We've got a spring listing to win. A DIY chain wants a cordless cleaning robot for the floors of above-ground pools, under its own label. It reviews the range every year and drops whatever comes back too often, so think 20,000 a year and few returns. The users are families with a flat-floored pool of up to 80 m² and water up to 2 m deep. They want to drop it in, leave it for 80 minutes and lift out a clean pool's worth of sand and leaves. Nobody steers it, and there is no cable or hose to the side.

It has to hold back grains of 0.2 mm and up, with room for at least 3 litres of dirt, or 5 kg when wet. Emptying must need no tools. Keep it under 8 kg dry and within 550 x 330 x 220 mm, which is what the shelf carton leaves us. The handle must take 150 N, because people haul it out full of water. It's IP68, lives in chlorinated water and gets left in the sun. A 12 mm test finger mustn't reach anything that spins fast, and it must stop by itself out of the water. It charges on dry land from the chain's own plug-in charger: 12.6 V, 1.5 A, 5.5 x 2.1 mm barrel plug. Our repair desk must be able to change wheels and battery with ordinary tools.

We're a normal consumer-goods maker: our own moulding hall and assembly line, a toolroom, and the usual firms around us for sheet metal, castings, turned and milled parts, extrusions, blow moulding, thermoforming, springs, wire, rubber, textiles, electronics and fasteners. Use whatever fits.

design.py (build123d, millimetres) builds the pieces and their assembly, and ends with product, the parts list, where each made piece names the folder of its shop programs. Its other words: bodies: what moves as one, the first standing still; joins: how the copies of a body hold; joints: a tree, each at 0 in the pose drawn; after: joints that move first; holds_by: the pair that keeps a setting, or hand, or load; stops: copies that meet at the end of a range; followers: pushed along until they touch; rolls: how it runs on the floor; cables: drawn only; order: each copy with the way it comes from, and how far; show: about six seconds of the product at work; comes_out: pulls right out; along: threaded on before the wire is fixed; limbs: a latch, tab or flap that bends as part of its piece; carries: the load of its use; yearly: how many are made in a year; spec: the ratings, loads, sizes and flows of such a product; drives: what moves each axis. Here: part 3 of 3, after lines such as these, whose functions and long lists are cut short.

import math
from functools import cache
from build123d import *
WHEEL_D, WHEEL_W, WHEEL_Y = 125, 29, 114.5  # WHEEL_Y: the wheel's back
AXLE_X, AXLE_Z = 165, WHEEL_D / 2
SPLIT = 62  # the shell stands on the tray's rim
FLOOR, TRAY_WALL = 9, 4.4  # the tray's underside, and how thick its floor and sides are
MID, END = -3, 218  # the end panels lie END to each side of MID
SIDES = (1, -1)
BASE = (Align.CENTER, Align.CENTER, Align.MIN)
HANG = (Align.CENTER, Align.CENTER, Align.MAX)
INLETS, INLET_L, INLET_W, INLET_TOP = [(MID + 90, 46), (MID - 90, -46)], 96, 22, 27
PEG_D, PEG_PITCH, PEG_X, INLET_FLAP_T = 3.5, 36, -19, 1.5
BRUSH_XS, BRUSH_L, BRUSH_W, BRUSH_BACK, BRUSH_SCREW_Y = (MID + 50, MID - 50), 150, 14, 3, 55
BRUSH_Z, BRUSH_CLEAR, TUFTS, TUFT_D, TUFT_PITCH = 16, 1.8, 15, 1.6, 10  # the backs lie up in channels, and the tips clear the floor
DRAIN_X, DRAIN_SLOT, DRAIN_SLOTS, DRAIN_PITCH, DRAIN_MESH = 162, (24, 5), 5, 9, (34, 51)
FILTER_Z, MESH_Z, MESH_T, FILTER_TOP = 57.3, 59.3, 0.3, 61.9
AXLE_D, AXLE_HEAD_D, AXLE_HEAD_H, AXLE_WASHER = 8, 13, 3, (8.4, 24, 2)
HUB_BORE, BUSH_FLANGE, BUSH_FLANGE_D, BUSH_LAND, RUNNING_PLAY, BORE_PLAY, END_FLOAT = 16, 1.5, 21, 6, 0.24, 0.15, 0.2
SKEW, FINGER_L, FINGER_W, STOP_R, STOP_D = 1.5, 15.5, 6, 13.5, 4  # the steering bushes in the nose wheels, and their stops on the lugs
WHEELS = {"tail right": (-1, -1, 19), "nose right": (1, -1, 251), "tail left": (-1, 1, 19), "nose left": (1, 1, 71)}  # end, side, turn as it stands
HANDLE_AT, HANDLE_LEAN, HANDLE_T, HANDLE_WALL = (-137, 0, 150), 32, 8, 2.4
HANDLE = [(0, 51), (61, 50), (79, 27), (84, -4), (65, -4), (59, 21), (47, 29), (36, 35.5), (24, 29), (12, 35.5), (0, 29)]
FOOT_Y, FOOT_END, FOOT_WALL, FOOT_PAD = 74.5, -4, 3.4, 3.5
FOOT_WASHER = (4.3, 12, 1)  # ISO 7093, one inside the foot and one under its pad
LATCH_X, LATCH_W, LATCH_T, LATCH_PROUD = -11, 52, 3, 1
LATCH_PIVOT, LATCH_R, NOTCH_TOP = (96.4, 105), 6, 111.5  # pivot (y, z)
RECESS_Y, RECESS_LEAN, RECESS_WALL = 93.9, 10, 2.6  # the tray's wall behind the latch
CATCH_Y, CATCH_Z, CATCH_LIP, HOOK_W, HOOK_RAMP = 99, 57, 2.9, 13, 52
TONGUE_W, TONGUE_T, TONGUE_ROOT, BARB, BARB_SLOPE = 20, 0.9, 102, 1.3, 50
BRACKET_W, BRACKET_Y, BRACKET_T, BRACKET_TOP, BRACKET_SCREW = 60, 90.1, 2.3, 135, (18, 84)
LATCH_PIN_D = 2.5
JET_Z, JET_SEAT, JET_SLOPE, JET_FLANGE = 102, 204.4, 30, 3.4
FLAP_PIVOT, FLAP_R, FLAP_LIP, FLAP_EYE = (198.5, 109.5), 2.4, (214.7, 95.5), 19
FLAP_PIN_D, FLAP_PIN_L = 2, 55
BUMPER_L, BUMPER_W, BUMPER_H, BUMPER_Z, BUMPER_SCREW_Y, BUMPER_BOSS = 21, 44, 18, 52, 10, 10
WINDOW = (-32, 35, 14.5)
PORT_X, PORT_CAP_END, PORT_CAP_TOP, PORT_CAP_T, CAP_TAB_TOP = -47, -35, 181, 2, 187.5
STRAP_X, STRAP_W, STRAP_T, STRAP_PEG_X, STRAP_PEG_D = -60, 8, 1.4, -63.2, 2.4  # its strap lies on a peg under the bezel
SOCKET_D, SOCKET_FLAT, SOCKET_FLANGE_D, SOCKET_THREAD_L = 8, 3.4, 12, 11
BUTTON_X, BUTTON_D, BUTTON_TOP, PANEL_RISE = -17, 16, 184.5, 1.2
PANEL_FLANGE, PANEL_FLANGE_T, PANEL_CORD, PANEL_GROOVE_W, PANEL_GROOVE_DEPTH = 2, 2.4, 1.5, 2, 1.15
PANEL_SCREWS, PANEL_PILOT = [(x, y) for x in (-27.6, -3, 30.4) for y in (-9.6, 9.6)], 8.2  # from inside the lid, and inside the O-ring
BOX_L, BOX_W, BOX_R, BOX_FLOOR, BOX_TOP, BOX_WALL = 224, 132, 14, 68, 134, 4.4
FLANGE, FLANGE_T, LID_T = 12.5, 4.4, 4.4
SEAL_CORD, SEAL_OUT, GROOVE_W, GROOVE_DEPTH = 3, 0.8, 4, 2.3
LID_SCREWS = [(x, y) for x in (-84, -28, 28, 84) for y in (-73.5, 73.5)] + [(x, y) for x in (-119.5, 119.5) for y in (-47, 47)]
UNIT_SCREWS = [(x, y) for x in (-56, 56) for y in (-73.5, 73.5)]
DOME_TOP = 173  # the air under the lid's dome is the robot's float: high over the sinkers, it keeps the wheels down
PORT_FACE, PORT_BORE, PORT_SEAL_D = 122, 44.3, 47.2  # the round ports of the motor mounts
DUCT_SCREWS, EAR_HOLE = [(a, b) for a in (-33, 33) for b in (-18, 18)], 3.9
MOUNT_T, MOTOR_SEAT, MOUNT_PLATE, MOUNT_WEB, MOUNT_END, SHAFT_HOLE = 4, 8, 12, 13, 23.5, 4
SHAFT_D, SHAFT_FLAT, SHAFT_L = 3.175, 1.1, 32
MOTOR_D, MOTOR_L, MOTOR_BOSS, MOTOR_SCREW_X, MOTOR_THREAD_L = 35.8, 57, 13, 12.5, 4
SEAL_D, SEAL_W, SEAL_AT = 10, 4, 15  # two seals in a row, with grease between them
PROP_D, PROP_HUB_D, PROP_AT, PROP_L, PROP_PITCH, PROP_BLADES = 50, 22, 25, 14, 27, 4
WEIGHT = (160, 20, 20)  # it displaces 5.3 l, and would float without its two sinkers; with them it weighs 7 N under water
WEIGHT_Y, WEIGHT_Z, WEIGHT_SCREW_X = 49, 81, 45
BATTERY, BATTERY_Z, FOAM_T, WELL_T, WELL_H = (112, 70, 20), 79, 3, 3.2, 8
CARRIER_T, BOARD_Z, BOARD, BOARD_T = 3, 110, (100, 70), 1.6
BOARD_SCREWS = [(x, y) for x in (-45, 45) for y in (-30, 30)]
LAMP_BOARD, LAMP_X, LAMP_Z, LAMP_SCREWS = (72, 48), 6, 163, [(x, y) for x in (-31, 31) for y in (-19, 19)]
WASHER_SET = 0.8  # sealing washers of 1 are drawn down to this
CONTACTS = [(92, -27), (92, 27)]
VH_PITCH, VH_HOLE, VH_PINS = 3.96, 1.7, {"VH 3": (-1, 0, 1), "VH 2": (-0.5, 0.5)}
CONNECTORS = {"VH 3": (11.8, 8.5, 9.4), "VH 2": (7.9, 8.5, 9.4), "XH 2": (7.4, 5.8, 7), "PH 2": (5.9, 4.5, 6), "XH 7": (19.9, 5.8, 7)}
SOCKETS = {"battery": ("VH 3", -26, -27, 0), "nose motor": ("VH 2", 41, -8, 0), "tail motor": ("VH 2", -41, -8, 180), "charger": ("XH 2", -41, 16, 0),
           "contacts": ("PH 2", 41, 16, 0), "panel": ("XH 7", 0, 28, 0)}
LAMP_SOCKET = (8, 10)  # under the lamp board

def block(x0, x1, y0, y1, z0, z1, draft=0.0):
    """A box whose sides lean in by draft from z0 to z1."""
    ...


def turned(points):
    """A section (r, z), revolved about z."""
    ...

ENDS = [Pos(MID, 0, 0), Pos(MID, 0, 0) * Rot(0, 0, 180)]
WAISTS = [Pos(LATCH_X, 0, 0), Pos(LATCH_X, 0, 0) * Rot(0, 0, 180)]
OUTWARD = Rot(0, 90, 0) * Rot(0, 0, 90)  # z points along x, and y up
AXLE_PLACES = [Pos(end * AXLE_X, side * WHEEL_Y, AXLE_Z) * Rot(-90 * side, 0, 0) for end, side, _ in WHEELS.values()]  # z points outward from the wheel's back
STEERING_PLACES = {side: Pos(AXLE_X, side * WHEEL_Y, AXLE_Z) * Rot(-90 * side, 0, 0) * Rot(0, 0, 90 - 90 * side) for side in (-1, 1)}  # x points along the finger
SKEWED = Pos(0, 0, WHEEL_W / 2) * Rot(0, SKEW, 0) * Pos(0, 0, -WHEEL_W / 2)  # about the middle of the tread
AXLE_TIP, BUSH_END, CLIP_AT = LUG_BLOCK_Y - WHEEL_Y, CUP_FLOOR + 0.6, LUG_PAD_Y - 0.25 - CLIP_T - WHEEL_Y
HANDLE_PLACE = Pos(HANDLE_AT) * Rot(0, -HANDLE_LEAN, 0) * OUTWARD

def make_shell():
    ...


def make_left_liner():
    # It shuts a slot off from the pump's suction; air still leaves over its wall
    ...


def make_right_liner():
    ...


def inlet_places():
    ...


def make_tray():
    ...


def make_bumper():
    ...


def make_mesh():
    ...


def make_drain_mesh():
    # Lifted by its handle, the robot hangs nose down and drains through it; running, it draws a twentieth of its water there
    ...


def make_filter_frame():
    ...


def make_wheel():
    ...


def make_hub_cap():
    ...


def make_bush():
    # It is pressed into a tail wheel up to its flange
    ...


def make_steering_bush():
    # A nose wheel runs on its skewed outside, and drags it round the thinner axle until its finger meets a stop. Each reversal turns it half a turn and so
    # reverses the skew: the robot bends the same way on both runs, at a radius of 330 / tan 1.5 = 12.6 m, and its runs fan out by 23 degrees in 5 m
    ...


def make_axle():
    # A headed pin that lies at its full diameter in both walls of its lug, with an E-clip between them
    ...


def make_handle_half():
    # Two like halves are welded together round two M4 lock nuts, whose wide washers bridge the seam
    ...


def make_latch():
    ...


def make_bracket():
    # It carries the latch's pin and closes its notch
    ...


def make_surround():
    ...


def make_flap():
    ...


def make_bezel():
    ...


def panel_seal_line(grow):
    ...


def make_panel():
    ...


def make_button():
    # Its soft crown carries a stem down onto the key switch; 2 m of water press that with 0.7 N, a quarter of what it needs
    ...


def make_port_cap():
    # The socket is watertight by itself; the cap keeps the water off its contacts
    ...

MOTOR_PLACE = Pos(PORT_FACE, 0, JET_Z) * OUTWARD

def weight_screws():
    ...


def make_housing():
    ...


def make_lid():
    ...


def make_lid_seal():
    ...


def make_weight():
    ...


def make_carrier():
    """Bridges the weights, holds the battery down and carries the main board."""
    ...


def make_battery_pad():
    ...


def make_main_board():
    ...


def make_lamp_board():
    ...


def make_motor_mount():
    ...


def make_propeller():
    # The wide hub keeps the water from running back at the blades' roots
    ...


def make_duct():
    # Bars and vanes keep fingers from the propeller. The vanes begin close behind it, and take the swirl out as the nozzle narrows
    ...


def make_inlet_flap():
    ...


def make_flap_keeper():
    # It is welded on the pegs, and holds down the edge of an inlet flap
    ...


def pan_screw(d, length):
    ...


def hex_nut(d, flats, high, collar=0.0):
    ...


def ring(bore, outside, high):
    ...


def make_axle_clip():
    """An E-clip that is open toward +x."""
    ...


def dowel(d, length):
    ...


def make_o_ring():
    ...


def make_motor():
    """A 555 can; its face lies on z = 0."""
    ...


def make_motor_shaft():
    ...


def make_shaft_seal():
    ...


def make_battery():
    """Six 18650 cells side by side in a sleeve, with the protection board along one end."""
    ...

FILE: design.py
def make_brush():
    # Soft bristles, which stir up the silt and lie down on a ridge in the floor
    tuft = BRUSH_Z - BRUSH_BACK - BRUSH_CLEAR
    with BuildPart() as brush:
        Box(BRUSH_W, BRUSH_L, BRUSH_BACK, align=HANG)
        with Locations((0, 0, -BRUSH_BACK)):
            with GridLocations(BRUSH_W - 4, TUFT_PITCH, 2, TUFTS):
                Cylinder(TUFT_D / 2, tuft, align=HANG)
        with Locations((0, -BRUSH_SCREW_Y), (0, BRUSH_SCREW_Y)):
            Cylinder(1.6, BRUSH_BACK, align=HANG, mode=Mode.SUBTRACT)
    return brush.part


def make_charge_socket():
    r, flange = SOCKET_D / 2, SOCKET_FLANGE_D / 2
    with BuildPart() as socket:
        add(turned([(0, -15), (3.25, -15), (3.25, -SOCKET_THREAD_L), (r, -SOCKET_THREAD_L), (r, 0), (flange, 0), (flange, 2), (2.85, 2), (2.85, -7), (1, -7), (1, 1), (0, 1)]))
        add(block(SOCKET_FLAT, r + 1, -r, r, -SOCKET_THREAD_L, -0.5), mode=Mode.SUBTRACT)  # a flat keeps it from turning
    return socket.part


def make_panel_o_ring():
    with BuildPart() as o_ring:
        with BuildSketch(Plane.XZ):
            with Locations((WINDOW[1], 0)):
                Circle(PANEL_CORD / 2)
        sweep(path=panel_seal_line(0).wire())
    return o_ring.part


def make_solder_tag():
    with BuildPart() as tag:
        with BuildSketch():
            Circle(3.2)
            Rectangle(10, 3, align=(Align.MAX, Align.CENTER))
            Circle(1.6, mode=Mode.SUBTRACT)
        extrude(amount=0.5)
    return tag.part


def make_key_switch():
    with BuildPart() as switch:
        Box(6, 6, 3.5, align=BASE)
        Cylinder(1.75, 5, align=BASE)
    return switch.part


def connector(kind):
    """A keyed board socket and the plug that latches into it."""
    length, width, high = CONNECTORS[kind]
    with BuildPart() as socket:
        Box(length, width, high, align=BASE)
        with Locations((0, 0, 2)):
            Box(length - 1.6, width - 1.6, high, align=BASE, mode=Mode.SUBTRACT)
            Box(1.4, width, high, align=(Align.CENTER, Align.MIN, Align.MIN), mode=Mode.SUBTRACT)
    with BuildPart() as plug:
        with Locations((0, 0, 2)):
            Box(length - 1.7, width - 1.7, high + 1, align=BASE)
            Box(1.3, width / 2, high + 1, align=(Align.CENTER, Align.MIN, Align.MIN))
    return socket.part, plug.part


# ---- Where the copies stand
FLIP = Rot(180, 0, 0)
UNIT = ENDS[0]
WHEEL_PLACES = [STEERING_PLACES[side] * SKEWED if end > 0 else place for place, (end, side, _) in zip(AXLE_PLACES, WHEELS.values())]
WHEEL_TURNS = [place * Rot(0, 0, turn) for place, (*_, turn) in zip(WHEEL_PLACES, WHEELS.values())]
BUMPER_PLACES = [end * Pos(END + 0.2, 0, BUMPER_Z) * OUTWARD for end in ENDS]
PUMPS = [end * MOTOR_PLACE for end in ENDS]
FEET = [HANDLE_PLACE * Pos(x, FOOT_END) * Rot(-90, 0, 0) for x in (-FOOT_Y, FOOT_Y)]
MOTOR_SCREWS = [pump * Pos(x, 0, MOUNT_PLATE) for pump in PUMPS for x in (-MOTOR_SCREW_X, MOTOR_SCREW_X)]
CONTACT_PLACES = [UNIT * Pos(x, y, BOX_FLOOR) for x, y in CONTACTS]
BOARD_TOP = BOARD_Z + BOARD_T
SOCKET_PLACES = {kind: [UNIT * Pos(x, y, BOARD_TOP) * Rot(0, 0, turn) for k, x, y, turn in SOCKETS.values() if k == kind] for kind in CONNECTORS}
SOCKET_PLACES["XH 7"].append(Pos(LAMP_X + LAMP_SOCKET[0], LAMP_SOCKET[1], LAMP_Z) * FLIP)

if __name__ == "__main__":
    wheel, hub_cap, bush, axle, bumper, brush, inlet_flap = make_wheel(), make_hub_cap(), make_bush(), make_axle(), make_bumper(), make_brush(), make_inlet_flap()
    handle_half, latch, bracket, surround, flap = make_handle_half(), make_latch(), make_bracket(), make_surround(), make_flap()
    mount, motor, shaft, shaft_seal, o_ring = make_motor_mount(), make_motor(), make_motor_shaft(), make_shaft_seal(), make_o_ring()
    propeller, duct, weight, solder_tag, keeper = make_propeller(), make_duct(), make_weight(), make_solder_tag(), make_flap_keeper()
    short_screw, screw, long_screw, weight_screw = pan_screw(2.9, 9.5), pan_screw(3.5, 13), pan_screw(3.5, 16), pan_screw(3.5, 32)
    board_screw, motor_screw, contact, handle_screw = pan_screw(2.9, 8), pan_screw(3, 8), pan_screw(3, 12), pan_screw(4, 16)
    unit_screw, panel_screw, steering_bush, axle_clip = pan_screw(3.5, 19), pan_screw(2.2, 12), make_steering_bush(), make_axle_clip()
    handle_nut, small_nut = hex_nut(4, 7, 3.2, 1.8), hex_nut(3, 5.5, 2.4, 1.6)
    axle_washer, handle_washer, sealing_washer = ring(*AXLE_WASHER), ring(*FOOT_WASHER), ring(3.05, 7, 1)

    latch_dowel, flap_dowel = dowel(LATCH_PIN_D, BRACKET_W), dowel(FLAP_PIN_D, FLAP_PIN_L)
    (battery_socket, battery_plug), (power_socket, power_plug), (signal_socket, signal_plug), (contact_socket, contact_plug), (panel_socket, panel_plug) = map(connector, CONNECTORS)
    assembly = Compound(children=[
        make_tray(),  # Tray-1
        *[place * wheel for place in WHEEL_TURNS],  # Wheel
        *[place * hub_cap for place in WHEEL_TURNS],  # Hub cap
        *[place * bush for place in WHEEL_TURNS[::2]],  # Bush
        *[place * steering_bush for place in STEERING_PLACES.values()],  # Steering bush
        *[place * axle for place in AXLE_PLACES],  # Axle
        *[place * Pos(0, 0, BUSH_END + END_FLOAT) * axle_washer for place in AXLE_PLACES],  # Axle washer
        *[place * Pos(0, 0, CLIP_AT) * Rot(0, 0, 90 * side) * axle_clip for place, (_, side, _) in zip(AXLE_PLACES, WHEELS.values())],  # Axle clip
        *[place * bumper for place in BUMPER_PLACES],  # Bumper
        *[place * Pos(side * BUMPER_SCREW_Y, 0, BUMPER_BOSS + 2.5) * short_screw for place in BUMPER_PLACES for side in SIDES],  # Bumper screw
        *[Pos(x, 0, BRUSH_Z) * brush for x in BRUSH_XS],  # Brush
        *[Pos(x, side * BRUSH_SCREW_Y, BRUSH_Z - BRUSH_BACK) * FLIP * short_screw for x in BRUSH_XS for side in SIDES],  # Brush screw
        *[place * Pos(0, 0, INLET_TOP) * inlet_flap for place in inlet_places()],  # Inlet flap
        *[place * Pos(0, 0, INLET_TOP + INLET_FLAP_T) * keeper for place in inlet_places()],  # Flap keeper
        Pos(DRAIN_X, 0, FLOOR + TRAY_WALL - MESH_T) * make_drain_mesh(),  # Drain mesh-1
        make_filter_frame(),  # Filter frame-1
        make_mesh(),  # Mesh-1
        make_shell(),  # Shell-1
        make_left_liner(),  # Left liner-1
        make_right_liner(),  # Right liner-1
        *[HANDLE_PLACE * Rot(0, turn, 0) * handle_half for turn in (0, 180)],  # Handle half
        *[foot * Pos(0, 0, FOOT_WALL + FOOT_WASHER[2]) * Rot(0, 0, 30) * handle_nut for foot in FEET],  # Handle nut
        *[foot * Pos(0, 0, z) * handle_washer for z in (FOOT_WALL, -FOOT_PAD - FOOT_WASHER[2]) for foot in FEET],  # Handle washer
        *[foot * Pos(0, 0, -FOOT_PAD - FOOT_WASHER[2]) * FLIP * handle_screw for foot in FEET],  # Handle screw
        *[place * latch for place in WAISTS],  # Latch
        *[place * bracket for place in WAISTS],  # Latch bracket
        *[place * Pos(-BRACKET_W / 2, *LATCH_PIVOT) * Rot(0, 90, 0) * latch_dowel for place in WAISTS],  # Latch pin
        *[place * Pos(side * BRACKET_SCREW[0], BRACKET_SCREW[1], BRACKET_TOP - BRACKET_T) * FLIP * short_screw for place in WAISTS for side in SIDES],  # Bracket screw
        *[end * surround for end in ENDS],  # Jet surround
        *[end * flap for end in ENDS],  # Jet flap
        *[end * Pos(FLAP_PIVOT[0], FLAP_PIN_L / 2, FLAP_PIVOT[1]) * Rot(90, 0, 0) * flap_dowel for end in ENDS],  # Flap pin
        make_bezel(),  # Bezel-1
        make_port_cap(),  # Port cap-1
        UNIT * make_housing(),  # Housing-1
        UNIT * Pos(0, 0, BOX_TOP - GROOVE_DEPTH / 2) * make_lid_seal(),  # Lid seal-1
        UNIT * make_lid(),  # Lid-1
        *[UNIT * Pos(x, y, BOX_TOP + LID_T) * screw for x, y in LID_SCREWS],  # Lid screw
        *[UNIT * Pos(x, y, BOX_TOP - FLANGE_T) * FLIP * unit_screw for x, y in UNIT_SCREWS],  # Unit screw
        make_panel(),  # Control panel-1
        Pos(0, 0, DOME_TOP - PANEL_GROOVE_DEPTH / 2) * make_panel_o_ring(),  # Panel O-ring-1
        *[Pos(x, y, DOME_TOP - LID_T) * FLIP * panel_screw for x, y in PANEL_SCREWS],  # Panel screw
        Pos(BUTTON_X, 0, DOME_TOP) * make_button(),  # Power button-1
        Pos(PORT_X, 0, DOME_TOP + WASHER_SET) * make_charge_socket(),  # Charge socket-1
        Pos(PORT_X, 0, DOME_TOP) * ring(SOCKET_D + 0.05, SOCKET_FLANGE_D, 1),  # Socket gasket-1
        Pos(PORT_X, 0, DOME_TOP - LID_T - 4) * hex_nut(SOCKET_D, 13, 4),  # Socket nut-1
        Pos(LAMP_X, 0, LAMP_Z) * make_lamp_board(),  # Lamp board-1
        Pos(BUTTON_X, 0, LAMP_Z + BOARD_T) * make_key_switch(),  # Key switch-1
        *[Pos(LAMP_X + x, y, LAMP_Z) * FLIP * board_screw for x, y in LAMP_SCREWS],  # Lamp board screw
        *[pump * mount for pump in PUMPS],  # Motor mount
        *[pump * Pos(0, 0, -1.5) * o_ring for pump in PUMPS],  # Mount O-ring
        *[pump * Pos(0, 0, z) * shaft_seal for pump in PUMPS for z in (SEAL_AT, SEAL_AT + SEAL_W)],  # Shaft seal
        *[pump * Pos(0, 0, MOTOR_SEAT) * motor for pump in PUMPS],  # Motor
        *[pump * Pos(0, 0, MOTOR_SEAT) * shaft for pump in PUMPS],  # Motor shaft
        *[place * sealing_washer for place in MOTOR_SCREWS],  # Motor screw seal
        *[place * Pos(0, 0, WASHER_SET) * motor_screw for place in MOTOR_SCREWS],  # Motor screw
        *[pump * Pos(0, 0, PROP_AT) * propeller for pump in PUMPS],  # Propeller
        *[pump * Pos(0, 0, PROP_AT + PROP_L - 5) * small_nut for pump in PUMPS],  # Propeller nut
        *[pump * duct for pump in PUMPS],  # Duct
        *[pump * Pos(a, b, MOUNT_T + 3) * long_screw for pump in PUMPS for a, b in DUCT_SCREWS],  # Duct screw
        *[UNIT * Pos(0, side * WEIGHT_Y, WEIGHT_Z) * weight for side in SIDES],  # Sinker
        UNIT * Pos(0, 0, BATTERY_Z) * make_battery(),  # Battery-1
        UNIT * Pos(0, 0, WEIGHT_Z + WEIGHT[2] - FOAM_T) * make_battery_pad(),  # Battery pad-1
        UNIT * make_carrier(),  # Board carrier-1
        *[UNIT * Pos(x, y, WEIGHT_Z + WEIGHT[2] + CARRIER_T) * weight_screw for x, y in weight_screws()],  # Carrier screw
        UNIT * Pos(0, 0, BOARD_Z) * make_main_board(),  # Main board-1
        *[UNIT * Pos(x, y, BOARD_TOP) * board_screw for x, y in BOARD_SCREWS],  # Main board screw
        *[place * battery_socket for place in SOCKET_PLACES["VH 3"]],  # Battery socket
        *[place * battery_plug for place in SOCKET_PLACES["VH 3"]],  # Battery plug
        *[place * power_socket for place in SOCKET_PLACES["VH 2"]],  # Power socket
        *[place * power_plug for place in SOCKET_PLACES["VH 2"]],  # Power plug
        *[place * signal_socket for place in SOCKET_PLACES["XH 2"]],  # Signal socket
        *[place * signal_plug for place in SOCKET_PLACES["XH 2"]],  # Signal plug
        *[place * contact_socket for place in SOCKET_PLACES["PH 2"]],  # Contact socket
        *[place * contact_plug for place in SOCKET_PLACES["PH 2"]],  # Contact plug
        *[place * panel_socket for place in SOCKET_PLACES["XH 7"]],  # Panel socket
        *[place * panel_plug for place in SOCKET_PLACES["XH 7"]],  # Panel plug
        *[place * Pos(0, 0, -WASHER_SET) * FLIP * contact for place in CONTACT_PLACES],  # Water contact
        *[place * FLIP * sealing_washer for place in CONTACT_PLACES],  # Contact seal
        *[place * Pos(0, 0, BOX_WALL) * solder_tag for place in CONTACT_PLACES],  # Solder tag
        *[place * Pos(0, 0, BOX_WALL + 0.5) * small_nut for place in CONTACT_PLACES],  # Contact nut
    ])


# ---- The product
GREY, BLUE, BLACK = "#838587 plastic", "#2f9be0 plastic", "black plastic"
UP, DOWN, NOSE, TAIL = [0, 0, 1], [0, 0, -1], [1, 0, 0], [-1, 0, 0]
LATCH_OPEN, FLAP_OPEN = 88, 49  # a flap leans when shut, and lies along the jet when open
HANDLE_UP = [-math.sin(math.radians(HANDLE_LEAN)), 0, math.cos(math.radians(HANDLE_LEAN))]
HANDLE_FRONT = [HANDLE_UP[2], 0, -HANDLE_UP[0]]
JETS = {"nose": (1, 1), "tail": (2, -1)}  # copy, way along x
LATCHES = {"left": (1, 1), "right": (2, -1)}  # copy, side
STEERING = {"nose right": (1, -1), "nose left": (2, 1)}  # copy, side


def made(name, material, finish, **more):
    return {name: {"folder": name.lower().replace(" ", "_"), "material": material, "finish": finish, **more}}


def stainless(standard):
    return {"bought": standard, "material": "stainless steel 316", "finish": "stainless steel"}


def bought(name, material, finish, grams, **more):
    return {"bought": name, "material": material, "finish": finish, "grams": grams, **more}


def copies(name, count, first=1):
    return [f"{name}-{i}" for i in range(first, first + count)]


def put(names, way=UP, travel=30, **more):
    return {"put": [names] if isinstance(names, str) else names, "from": way, "travel": travel, **more}


def against(way):
    return [-v for v in way]


def lead(d, colour, *points):
    """A wire in the housing through (x from MID, y, z, heading)."""
    return {"d": d, "finish": f"{colour} rubber", "through": [["shell", [MID + x, y, z], way] for x, y, z, way in points]}


def from_plug(name, shift=0.0):
    kind, x, y, _ = SOCKETS[name]
    return x + shift, y, BOARD_TOP + CONNECTORS[kind][2] + 3, UP


def service_loop(x, z):
    """Slack folded under the dome, so that the lid can be lifted and unplugged."""
    return [(x, -12, z, [0, -1, 0]), (x, -18, z + 5, UP), (x, -12, z + 10, [0, 1, 0]), (x, 10, z + 11, [0, 1, 0]), (x, 15, z + 16, UP), (x - 1, 8, z + 22, [0, -1, 0.2])]


def wiring():
    terminal, tag_z = PORT_FACE + MOTOR_SEAT - MOTOR_L - 6, BOX_FLOOR + BOX_WALL + 1.1
    wires = []
    for name, (_, end) in JETS.items():
        for pole, colour in ((-end, "red"), (end, "black")):
            ahead = [end, 0, 0]
            wires.append(lead(1.8, colour, from_plug(f"{name} motor", 2 * pole), (end * 49 + 2 * pole, -8 + 3 * pole, 130.5, ahead),
                              (end * 59, 8 * pole - 2, 117, DOWN), (end * terminal, 12 * pole, JET_Z, ahead)))
    pack_end = -BATTERY[0] / 2
    for pin, d, colour in zip(VH_PINS["VH 3"], (1.8, 1.3, 1.8), ("red", "white", "black")):
        y = -26 + 2 * pin
        wires.append(lead(d, colour, from_plug("battery", pin * VH_PITCH), (-37, y, 131.5 + pin, TAIL), (-58, y, 124, [-1, 0, -1]),
                          (-66, y, 102, DOWN), (pack_end, y, BATTERY_Z + 10, NOSE)))
    for pole, colour in ((-1, "red"), (1, "black")):
        x = -40 + 1.25 * pole
        wires.append(lead(1.3, colour, from_plug("charger", 1.25 * pole), *service_loop(x, 131), (PORT_X - MID + 1.5 * pole, 0, DOME_TOP - 12, UP)))
        x, y = CONTACTS[pole > 0]
        wires.append(lead(1.2, "yellow", from_plug("contacts", pole), (50, 16 + 2 * pole, 127, NOSE), (74, y * 0.8, 124, [1, pole, -0.5]),
                          (x + 2, y * 1.05, 104, DOWN), (x - 2, y, 86, [-0.5, 0, -1]), (x - 9, y, tag_z, [-0.4, 0, -1])))
    socket_x = LAMP_X - MID + LAMP_SOCKET[0]
    for core in range(-3, 4):
        wires.append(lead(1, "grey", from_plug("panel", 2.5 * core), (2.5 * core + 2, 20, 127, [0, -1, 0]), *service_loop(2.5 * core + 10, 127)[:3],
                          (2.5 * core + socket_x - 3, 14, 137, [0, 1, 0]), (2.5 * core + socket_x - 2, 19, 142, UP), (2.5 * core + socket_x, LAMP_SOCKET[1], LAMP_Z - 10, UP)))
    return wires


def wheel_axis(end, way=1):
    skew = math.radians(SKEW if end > 0 else 0)
    return [way * math.sin(skew), way * math.cos(skew), 0]


def wheel_steps(i, end, side):
    out, bush = [0, side, 0], f"Steering bush-{i // 2}" if end > 0 else f"Bush-{(i + 1) // 2}"
    hub = wheel_axis(end, side)
    return [{"group": f"wheel {i}", "steps": [put(f"Wheel-{i}"), put(bush, against(hub))]},
            put(f"@wheel {i}", out, 45), put(f"Axle washer-{i}", out, 15), put(f"Axle-{i}", out, 55), put(f"Axle clip-{i}", UP, 30), put(f"Hub cap-{i}", hub, 15)]


def pump_steps(i, end):
    out = [end, 0, 0]
    return [{"group": f"pump {i}", "steps": [put(f"Motor mount-{i}"), *(put(seal, out, 12) for seal in copies("Shaft seal", 2, 2 * i - 1)), put([f"Motor-{i}", f"Motor shaft-{i}"], against(out), 85),
                                             put(copies("Motor screw seal", 2, 2 * i - 1), out), put(copies("Motor screw", 2, 2 * i - 1), out),
                                             put(f"Mount O-ring-{i}", against(out), 70), put(f"Propeller-{i}", out), put(f"Propeller nut-{i}", out, 15)]},
            put(f"@pump {i}", out, 70), put(f"Duct-{i}", out, 55), put(copies("Duct screw", 4, 4 * i - 3), out, 80)]


def latch_steps(i, side):
    return [{"group": f"latch {i}", "steps": [put(f"Latch bracket-{i}"), put(f"Latch-{i}", [0, side, 0]), put(f"Latch pin-{i}", NOSE, 65)]},
            {"put": [f"@latch {i}"], "path": [[0, -30 * side, 0], [0, 0, -90]]}, put(copies("Bracket screw", 2, 2 * i - 1), DOWN, 90)]


def jet_steps(i, end):
    return [{"group": f"jet {i}", "steps": [put(f"Jet surround-{i}"), put(f"Jet flap-{i}", [end, 0, 0]), put(f"Flap pin-{i}", [0, 1, 0], 65)]},
            put(f"@jet {i}", [end, 0, 0], 45)]


SHELL_COPIES = {"Shell": 1, "Left liner": 1, "Right liner": 1,
                "Handle half": 2, "Handle nut": 2, "Handle washer": 4, "Handle screw": 2, "Latch bracket": 2, "Latch pin": 2, "Bracket screw": 4,
                "Jet surround": 2, "Flap pin": 2, "Bezel": 1, "Housing": 1, "Lid seal": 1, "Lid": 1, "Lid screw": 12, "Unit screw": 4, "Control panel": 1,
                "Panel O-ring": 1, "Panel screw": 6, "Port cap": 1,
                "Power button": 1, "Charge socket": 1, "Socket gasket": 1, "Socket nut": 1, "Lamp board": 1, "Key switch": 1, "Lamp board screw": 4,
                "Motor mount": 2, "Mount O-ring": 2, "Shaft seal": 4, "Motor": 2, "Motor screw seal": 4, "Motor screw": 4, "Duct": 2, "Duct screw": 8,
                "Sinker": 2, "Battery": 1, "Battery pad": 1, "Board carrier": 1, "Carrier screw": 4, "Main board": 1, "Main board screw": 4,
                "Battery socket": 1, "Battery plug": 1, "Power socket": 2, "Power plug": 2, "Signal socket": 1, "Signal plug": 1,
                "Contact socket": 1, "Contact plug": 1, "Panel socket": 2, "Panel plug": 2, "Water contact": 2, "Contact seal": 2, "Solder tag": 2, "Contact nut": 2}
MOTOR = "brushed DC motor 555, 12 V 40 W, 3500 rpm at 0.06 N m, with a built-in thermal cut-out, stainless shaft with a flat and an M3 end"
SEALING_WASHER = bought("bonded sealing washer M3, 7 x 1, EPDM on stainless", "rubber EPDM", "black rubber", 0.1)
BOARD_SOCKETS = ["Battery socket-1", *copies("Power socket", 2), "Signal socket-1", "Contact socket-1", "Panel socket-1"]
PLUGS = [socket.replace("socket", "plug") for socket in BOARD_SOCKETS]

product = {
    "name": "Cordless pool floor cleaner",
    "yearly": 20000,
    "pieces": {
        **made("Shell", "ASA", GREY), **made("Tray", "PVC", BLACK), **made("Wheel", "PVC", BLACK), **made("Hub cap", "PP", BLUE),
        **made("Bush", "acetal (POM)", BLACK), **made("Bumper", "PVC", BLACK), **made("Inlet flap", "rubber EPDM", "black rubber"),
        **made("Steering bush", "acetal (POM)", BLACK), **made("Axle", "stainless steel 316", "stainless steel"), **made("Drain mesh", "fabric", "#a0a0a2 plastic"),
        **made("Flap keeper", "PVC", BLACK), **made("Left liner", "ASA", BLACK), **made("Right liner", "ASA", BLACK),
        **made("Filter frame", "PP-GF30", BLACK), **made("Mesh", "fabric", "#a0a0a2 plastic"),  # woven polyester with 180 um openings
        **made("Handle half", "ASA", BLUE), **made("Latch", "acetal (POM)", BLUE), **made("Latch bracket", "ASA", BLUE),
        **made("Jet surround", "ASA", BLUE), **made("Jet flap", "ASA", BLUE), **made("Bezel", "ASA", BLUE), **made("Port cap", "silicone", BLUE),
        **made("Control panel", "PC", "#4a4a4d plastic"), **made("Power button", "silicone", "#2e2e30 plastic"),
        **made("Housing", "PBT-GF30 V0", "#3c3e41 plastic"), **made("Lid", "PBT-GF30 V0", "#3c3e41 plastic"), **made("Lid seal", "rubber EPDM", "black rubber"),
        **made("Motor mount", "PBT-GF30 V0", "#3c3e41 plastic"), **made("Propeller", "PA6-GF30", BLACK), **made("Duct", "PVC", BLACK),
        **made("Sinker", "mild steel S235", "zinc steel"), **made("Board carrier", "PBT-GF30 V0", BLACK), **made("Battery pad", "foam", "black foam"),
        **made("Main board", "FR4", "green"), **made("Lamp board", "FR4", "green"),
        "Motor": bought(MOTOR, "steel", "zinc steel", 225,
                        threads=[{"male": False, "d": 3, "pitch": 0.5, "from": [x, 0, 0], "to": [x, 0, -MOTOR_THREAD_L]} for x in (-MOTOR_SCREW_X, MOTOR_SCREW_X)]),
        "Motor shaft": bought(MOTOR, "stainless steel 316", "stainless steel", 5.5,
                              threads=[{"male": True, "d": 3, "pitch": 0.5, "from": [0, 0, PROP_AT - MOTOR_SEAT + PROP_L - 5.5], "to": [0, 0, SHAFT_L]}]),
        "Shaft seal": bought("rotary shaft seal 3.175 x 10 x 4, FKM with a stainless spring, greased", "rubber FKM", "black rubber", 0.5),
        "Mount O-ring": {"bought": "ORING 44x2", "material": "rubber EPDM"},
        "Panel O-ring": bought("O-ring 57 x 1.5, EPDM, laid in an oblong groove", "rubber EPDM", "black rubber", 0.4),
        "Battery": bought("lithium-ion battery pack 3S2P 18650, 10.8 V 7000 mAh, with protection board and thermistor", "lithium-ion cells", "#2456a8 plastic", 318),
        "Brush": bought("strip brush 150 x 14, soft nylon bristles of 0.1 in a PP back", "PA6", BLACK, 7),
        "Charge socket": bought("DC panel socket 5.5 x 2.1, 24 V 3 A, potted, IP68 unplugged, M8 x 1 with a flat", "brass C360", "nickel", 4,
                                threads=[{"male": True, "d": SOCKET_D, "pitch": 1, "from": [0, 0, -SOCKET_THREAD_L], "to": [0, 0, -1]}]),
        "Socket gasket": bought("sealing washer 8 x 12 x 1, EPDM", "rubber EPDM", "black rubber", 0.1),
        "Socket nut": {"bought": "ISO4035 M8x1"},
        "Key switch": bought("tactile switch 6 x 6 x 5, 2.6 N", "PA6", BLACK, 0.3),
        "Battery socket": bought("JST VH board socket, 3 pins, 10 A", "PA6", "white plastic", 0.9),
        "Battery plug": bought("JST VH plug, 3 pins, 10 A", "PA6", "white plastic", 0.9),
        "Power socket": bought("JST VH board socket, 2 pins, 10 A", "PA6", "white plastic", 0.6),
        "Power plug": bought("JST VH plug, 2 pins, 10 A", "PA6", "white plastic", 0.6),
        "Signal socket": bought("JST XH board socket, 2 pins, 3 A", "PA6", "white plastic", 0.3),
        "Signal plug": bought("JST XH plug, 2 pins, 3 A", "PA6", "white plastic", 0.3),
        "Contact socket": bought("JST PH board socket, 2 pins, 2 A", "PA6", "white plastic", 0.2),
        "Contact plug": bought("JST PH plug, 2 pins, 2 A", "PA6", "white plastic", 0.2),
        "Panel socket": bought("JST XH board socket, 7 pins, 3 A", "PA6", "white plastic", 0.8),
        "Panel plug": bought("JST XH plug, 7 pins, 3 A", "PA6", "white plastic", 0.8),
        "Solder tag": bought("solder tag M3, tinned brass", "brass C260", "tin", 0.2),
        "Motor screw seal": SEALING_WASHER, "Contact seal": SEALING_WASHER,
        **{name: stainless(standard) for name, standard in {
            "Axle clip": "DIN6799 7", "Handle nut": "ISO10511 M4", "Handle screw": "ISO7045 M4x16", "Panel screw": "TAPPING 2.2x12",
            "Bumper screw": "TAPPING 2.9x9.5", "Brush screw": "TAPPING 2.9x9.5", "Bracket screw": "TAPPING 2.9x9.5", "Lid screw": "TAPPING 3.5x13",
            "Unit screw": "TAPPING 3.5x19", "Duct screw": "TAPPING 3.5x16", "Carrier screw": "TAPPING 3.5x32", "Main board screw": "TAPPING 2.9x8",
            "Lamp board screw": "TAPPING 2.9x8", "Motor screw": "ISO7045 M3x8", "Propeller nut": "ISO10511 M3", "Water contact": "ISO7045 M3x12",
            "Contact nut": "ISO10511 M3"}.items()},
        "Axle washer": bought("large washer ISO7093 M8, 24 x 2, stainless", "stainless steel 316", "stainless steel", 6.3),
        "Handle washer": bought("large washer ISO7093 M4, 12 x 1, stainless", "stainless steel 316", "stainless steel", 0.8),
        "Latch pin": bought("ground stainless shaft 2.5 x 60, chamfered", "stainless steel 316", "stainless steel", 2.3),
        "Flap pin": bought("ground stainless shaft 2 x 55, chamfered", "stainless steel 316", "stainless steel", 1.4),
    },
    "bodies": {
        "tray": ["Tray-1"],
        "shell": [copy for name, count in SHELL_COPIES.items() for copy in copies(name, count)],
        **{f"{name} wheel": [f"Wheel-{i}", f"Hub cap-{i}", *([f"Bush-{(i + 1) // 2}"] if end < 0 else [])] for i, (name, (end, _, _)) in enumerate(WHEELS.items(), 1)},
        **{f"{name} steering": [f"Steering bush-{i}"] for name, (i, _) in STEERING.items()},
        **{f"{name} propeller": [f"Motor shaft-{i}", f"Propeller-{i}", f"Propeller nut-{i}"] for name, (i, _) in JETS.items()},
        **{f"{name} flap": [f"Jet flap-{i}"] for name, (i, _) in JETS.items()},
        **{f"{name} latch": [f"Latch-{i}"] for name, (i, _) in LATCHES.items()},
    },
    "joins": [
        ["Bush-1", "Wheel-1", "press"], ["Bush-2", "Wheel-3", "press"],
        *[[f"Hub cap-{i}", f"Wheel-{i}", "snap"] for i in (1, 2, 3, 4)],
        # The hinge pins are a light press; what keeps them in is the shell, which stands before both ends of each
        *[join for i in (1, 2) for join in ([f"Inlet flap-{i}", "Tray-1", "press"], [f"Latch pin-{i}", f"Latch bracket-{i}", "press"],
                                            [f"Flap pin-{i}", f"Jet surround-{i}", "press"], [f"Jet surround-{i}", "Shell-1", "snap"],
                                            [f"Flap keeper-{i}", "Tray-1", "weld"])],
        *[[seal, f"Motor mount-{i}", "press"] for i in (1, 2) for seal in copies("Shaft seal", 2, 2 * i - 1)],
        ["Filter frame-1", "Mesh-1", "overmould"], ["Filter frame-1", "Tray-1", "rests"], ["Handle half-1", "Handle half-2", "weld"],
        ["Left liner-1", "Shell-1", "weld"], ["Right liner-1", "Shell-1", "weld"],
        ["Bezel-1", "Shell-1", "snap"], ["Battery pad-1", "Board carrier-1", "glue"], ["Port cap-1", "Lid-1", "press"], ["Drain mesh-1", "Tray-1", "weld"],
        *[[socket, "Main board-1", "solder"] for socket in BOARD_SOCKETS], ["Panel socket-2", "Lamp board-1", "solder"], ["Key switch-1", "Lamp board-1", "solder"],
        *[[plug, plug.replace("plug", "socket"), "press"] for plug in PLUGS + ["Panel plug-2"]],  # the plugs lock by their own latches
    ],
    "joints": [
        # As drawn the steering bushes lie at their stops for a run nose first; the wheels drag them to the other stops when the robot backs
        *[{"name": f"{name} steering", "type": "hinge", "on": "tray", "moves": f"{name} steering", "at": [AXLE_X, side * (WHEEL_Y + WHEEL_W / 2), AXLE_Z],
           "axis": [0, -1, 0], "range": [0, 180], "holds_by": "load"} for name, (_, side) in STEERING.items()],
        *[{"name": f"{name} wheel", "type": "hinge", "on": f"{name} steering" if end > 0 else "tray", "moves": f"{name} wheel",
           "at": [end * AXLE_X, side * (WHEEL_Y + WHEEL_W / 2), AXLE_Z], "axis": wheel_axis(end)} for name, (end, side, _) in WHEELS.items()],
        {"name": "lift", "type": "slide", "on": "tray", "moves": "shell", "at": [0, 0, SPLIT], "axis": UP, "range": [0, 120], "comes_out": True, "holds_by": "hand",
         "after": {f"{name} latch": 60 for name in LATCHES}},
        # The hand holds a latch open, and lifts the shell by it; shut, the barb of its tongue holds it
        *[{"name": f"{name} latch", "type": "hinge", "on": "shell", "moves": f"{name} latch", "at": [LATCH_X, side * LATCH_PIVOT[0], LATCH_PIVOT[1]],
           "axis": [side, 0, 0], "range": [0, LATCH_OPEN], "holds_by": "hand"} for name, (i, side) in LATCHES.items()],
        *[{"name": f"{name} propeller", "type": "hinge", "on": "shell", "moves": f"{name} propeller", "at": [MID + end * (PORT_FACE + MOTOR_SEAT), 0, JET_Z],
           "axis": [-end, 0, 0]} for name, (_, end) in JETS.items()],  # right-handed blades, turning so, drive the water outward
        *[{"name": f"{name} flap", "type": "hinge", "on": "shell", "moves": f"{name} flap", "at": [MID + end * FLAP_PIVOT[0], 0, FLAP_PIVOT[1]],
           "axis": [0, -end, 0], "range": [0, FLAP_OPEN], "holds_by": "load"} for name, (_, end) in JETS.items()],
    ],
    "stops": [
        *[{"joint": f"{name} steering", "at": at, "between": [f"Steering bush-{i}", "Tray-1"]} for name, (i, _) in STEERING.items() for at in (0, 180)],
        *[{"joint": f"{name} flap", "at": at, "between": [f"Jet flap-{i}", f"Jet surround-{i}"]} for name, (i, _) in JETS.items() for at in (0, FLAP_OPEN)],
        *[{"joint": f"{name} latch", "at": LATCH_OPEN, "between": [f"Latch-{i}", "Shell-1"]} for name, (i, _) in LATCHES.items()],
    ],
    "limbs": [{"name": f"inlet flap {i}", "of": f"Inlet flap-{i}", "box": [[-INLET_W / 2 - 1, -INLET_L / 2 - 5, -1], [INLET_W / 2 + 5, INLET_L / 2 + 5, 3]],
               "at": [x - way * (INLET_W / 2 + 1), y, INLET_TOP + INLET_FLAP_T / 2], "axis": [0, -way, 0], "range": [0, 70]}
              for i, (x, y), way in zip((1, 2), INLETS, SIDES)]
    + [{"name": f"{name} tongue", "of": f"Latch-{i}", "box": [[-TONGUE_W / 2 - 1, RECESS_Y - 1, CATCH_Z - 2], [TONGUE_W / 2 + 1, TONGUE_ROOT - 0.1, CATCH_Z + 2]],
        "at": [LATCH_X, side * (TONGUE_ROOT - 0.1), CATCH_Z - 0.5], "axis": [side, 0, 0], "range": [0, 12]} for name, (i, side) in LATCHES.items()]
    + [{"name": "port cap", "of": "Port cap-1", "box": [[STRAP_X + STRAP_T / 2 + 0.1, -20, DOME_TOP + 2], [PORT_CAP_END + 1, 20, CAP_TAB_TOP + 1]],
        "at": [STRAP_X + STRAP_T / 2 + 0.1, 0, PORT_CAP_TOP - PORT_CAP_T / 2], "axis": [0, -1, 0], "range": [0, 100]}],
    "followers": [{"joint": f"{name} tongue", "between": [f"{name} tongue", "Tray-1"], "toward": -1} for name in LATCHES],
    "rolls": {"along": NOSE, "wheels": [[f"{name} wheel", f"Wheel-{i}"] for i, name in enumerate(WHEELS, 1)]},  # pushed by a jet, not by hand
    # One motor runs at a time, and its jet pushes the robot away on its free wheels: 1.33 l/s through 6.5 cm2 is 2 m/s and 2.7 N, for about 17 m/min.
    "drives": [{"joint": f"{name} propeller", "by": [f"Motor-{i}", f"Motor shaft-{i}"], "rated": 0.06, "peak": 0.13, "speed": 21000, "brake": False}
               for name, (i, _) in JETS.items()],
    # Supply: battery 10.8 V (9 to 12.6 V), 76 Wh, through the 7.5 A fuse and a master transistor to both motors; 3.7 A running, 7 A for the start; 113 minutes.
    # Logic: 5 V, 50 mA, and 3.3 V for the accelerometer that feels the wall, from the main board's regulators.
    # Charger: 12.6 V 1.5 A at the charge socket, through a 2 A fuse and a switch that the controller closes only at 0 to 45 C; it stops the motors.
    # Each motor: a low-side transistor, freewheel diode and the common shunt with its amplifier, by a red and a black lead of 0.75 mm2 on a VH plug of two pins.
    # Battery (red, black) and its thermistor (white): a VH plug of three pins. Charge socket (red, black): an XH plug. Water contacts (yellow): a PH plug.
    # Power button and four gauge lamps: lamp board, by seven grey cores. The button opens the master transistor, and so cuts both motors.
    "cables": wiring(),
    "order": [
        put("Shell-1"), put(["Left liner-1", "Right liner-1"], DOWN, 100),
        {"group": "handle", "steps": [put("Handle half-2"), put(copies("Handle washer", 2), HANDLE_FRONT, 15), put(copies("Handle nut", 2), HANDLE_FRONT, 15),
                                      put("Handle half-1", HANDLE_FRONT, 20)]},
        put("@handle", HANDLE_UP, 60), put(copies("Handle washer", 2, 3), against(HANDLE_UP), 110), put(copies("Handle screw", 2), against(HANDLE_UP), 120),
        put("Bezel-1"),
        *[step for i, side in LATCHES.values() for step in latch_steps(i, side)],
        {"group": "power unit", "steps": [
            put("Housing-1"), put(copies("Contact seal", 2), DOWN), put(copies("Water contact", 2), DOWN), put(copies("Solder tag", 2), UP, 70), put(copies("Contact nut", 2), UP, 70),
            put(copies("Sinker", 2), UP, 60), put("Battery-1", UP, 60),
            {"group": "carrier", "steps": [put("Board carrier-1"), put("Battery pad-1", DOWN)]}, put("@carrier", UP, 45), put(copies("Carrier screw", 4), UP, 70),
            {"group": "main board", "steps": [put("Main board-1"), put(BOARD_SOCKETS)]}, put("@main board"), put(copies("Main board screw", 4), UP, 40),
            *[step for i, end in JETS.values() for step in pump_steps(i, end)],
            put(PLUGS), put("Lid seal-1"),
            {"group": "lid", "steps": [
                put("Lid-1"), put("Power button-1"), put("Panel O-ring-1"), put("Control panel-1"), put(copies("Panel screw", 6), DOWN, 55),
                put("Socket gasket-1"), put("Charge socket-1"), put("Socket nut-1", DOWN, 50), put("Port cap-1"),
                {"group": "lamp board", "steps": [put("Lamp board-1"), put("Key switch-1"), put("Panel socket-2", DOWN)]},
                put("@lamp board", DOWN, 50), put(copies("Lamp board screw", 4), DOWN, 50), put("Panel plug-2", DOWN, 45)]},
            put("@lid"), put(copies("Lid screw", 12))]},
        put("@power unit", DOWN, 180), put(copies("Unit screw", 4), DOWN, 100),
        *[step for i, end in JETS.values() for step in jet_steps(i, end)],
        {"group": "base", "steps": [
            put("Tray-1"), put("Drain mesh-1", UP, 70), put(copies("Inlet flap", 2), UP, 70), put(copies("Flap keeper", 2), UP, 70),
            put(copies("Brush", 2), DOWN), put(copies("Brush screw", 4), DOWN),
            *[step for i, end in JETS.values() for step in (put(f"Bumper-{i}", [end, 0, 0]), put(copies("Bumper screw", 2, 2 * i - 1), [end, 0, 0]))],
            *[step for i, (end, side, _) in enumerate(WHEELS.values(), 1) for step in wheel_steps(i, end, side)],
            {"group": "filter", "steps": [put("Mesh-1"), put("Filter frame-1")]}, put("@filter", UP, 80)]},
        put("@base", DOWN, 130),  # both latches are swung open for this, and shut afterwards
    ],
    "show": [
        {"move": {"tail propeller": 720, "tail flap": FLAP_OPEN, "inlet flap 1": 50, "inlet flap 2": 50}, "seconds": 0.5},
        {"move": {"tail propeller": 3600, "roll": 330}, "seconds": 1.3, "steady": True},
        {"move": {"nose propeller": 720, "tail flap": 0, "nose flap": FLAP_OPEN, "nose right steering": 180, "nose left steering": 180}, "seconds": 0.5},
        {"move": {"nose propeller": 3600, "roll": 0}, "seconds": 1.3, "steady": True},
        {"move": {"nose flap": 0, "inlet flap 1": 0, "inlet flap 2": 0, "left latch": 60, "right latch": 60}, "seconds": 0.6},
        {"move": {"lift": 110}, "seconds": 0.9}, {"move": {"lift": 0}, "seconds": 0.7},
        {"move": {"left latch": 0, "right latch": 0}, "seconds": 0.4},
    ],
    "carries": [{"on": ["Tray-1"], "newtons": 50}],
    "spec": {"size": [470, 300, 200], "grams": 7100, "volts": 10.8, "watts": 40, "ip": 68, "run_hours": 1.33,
             "loads": [{"on": "Handle half-1", "newtons": 150, "way": UP, "at": [at + HANDLE[0][1] * way for at, way in zip(HANDLE_AT, HANDLE_UP)]}]},  # lifted out full of water
}
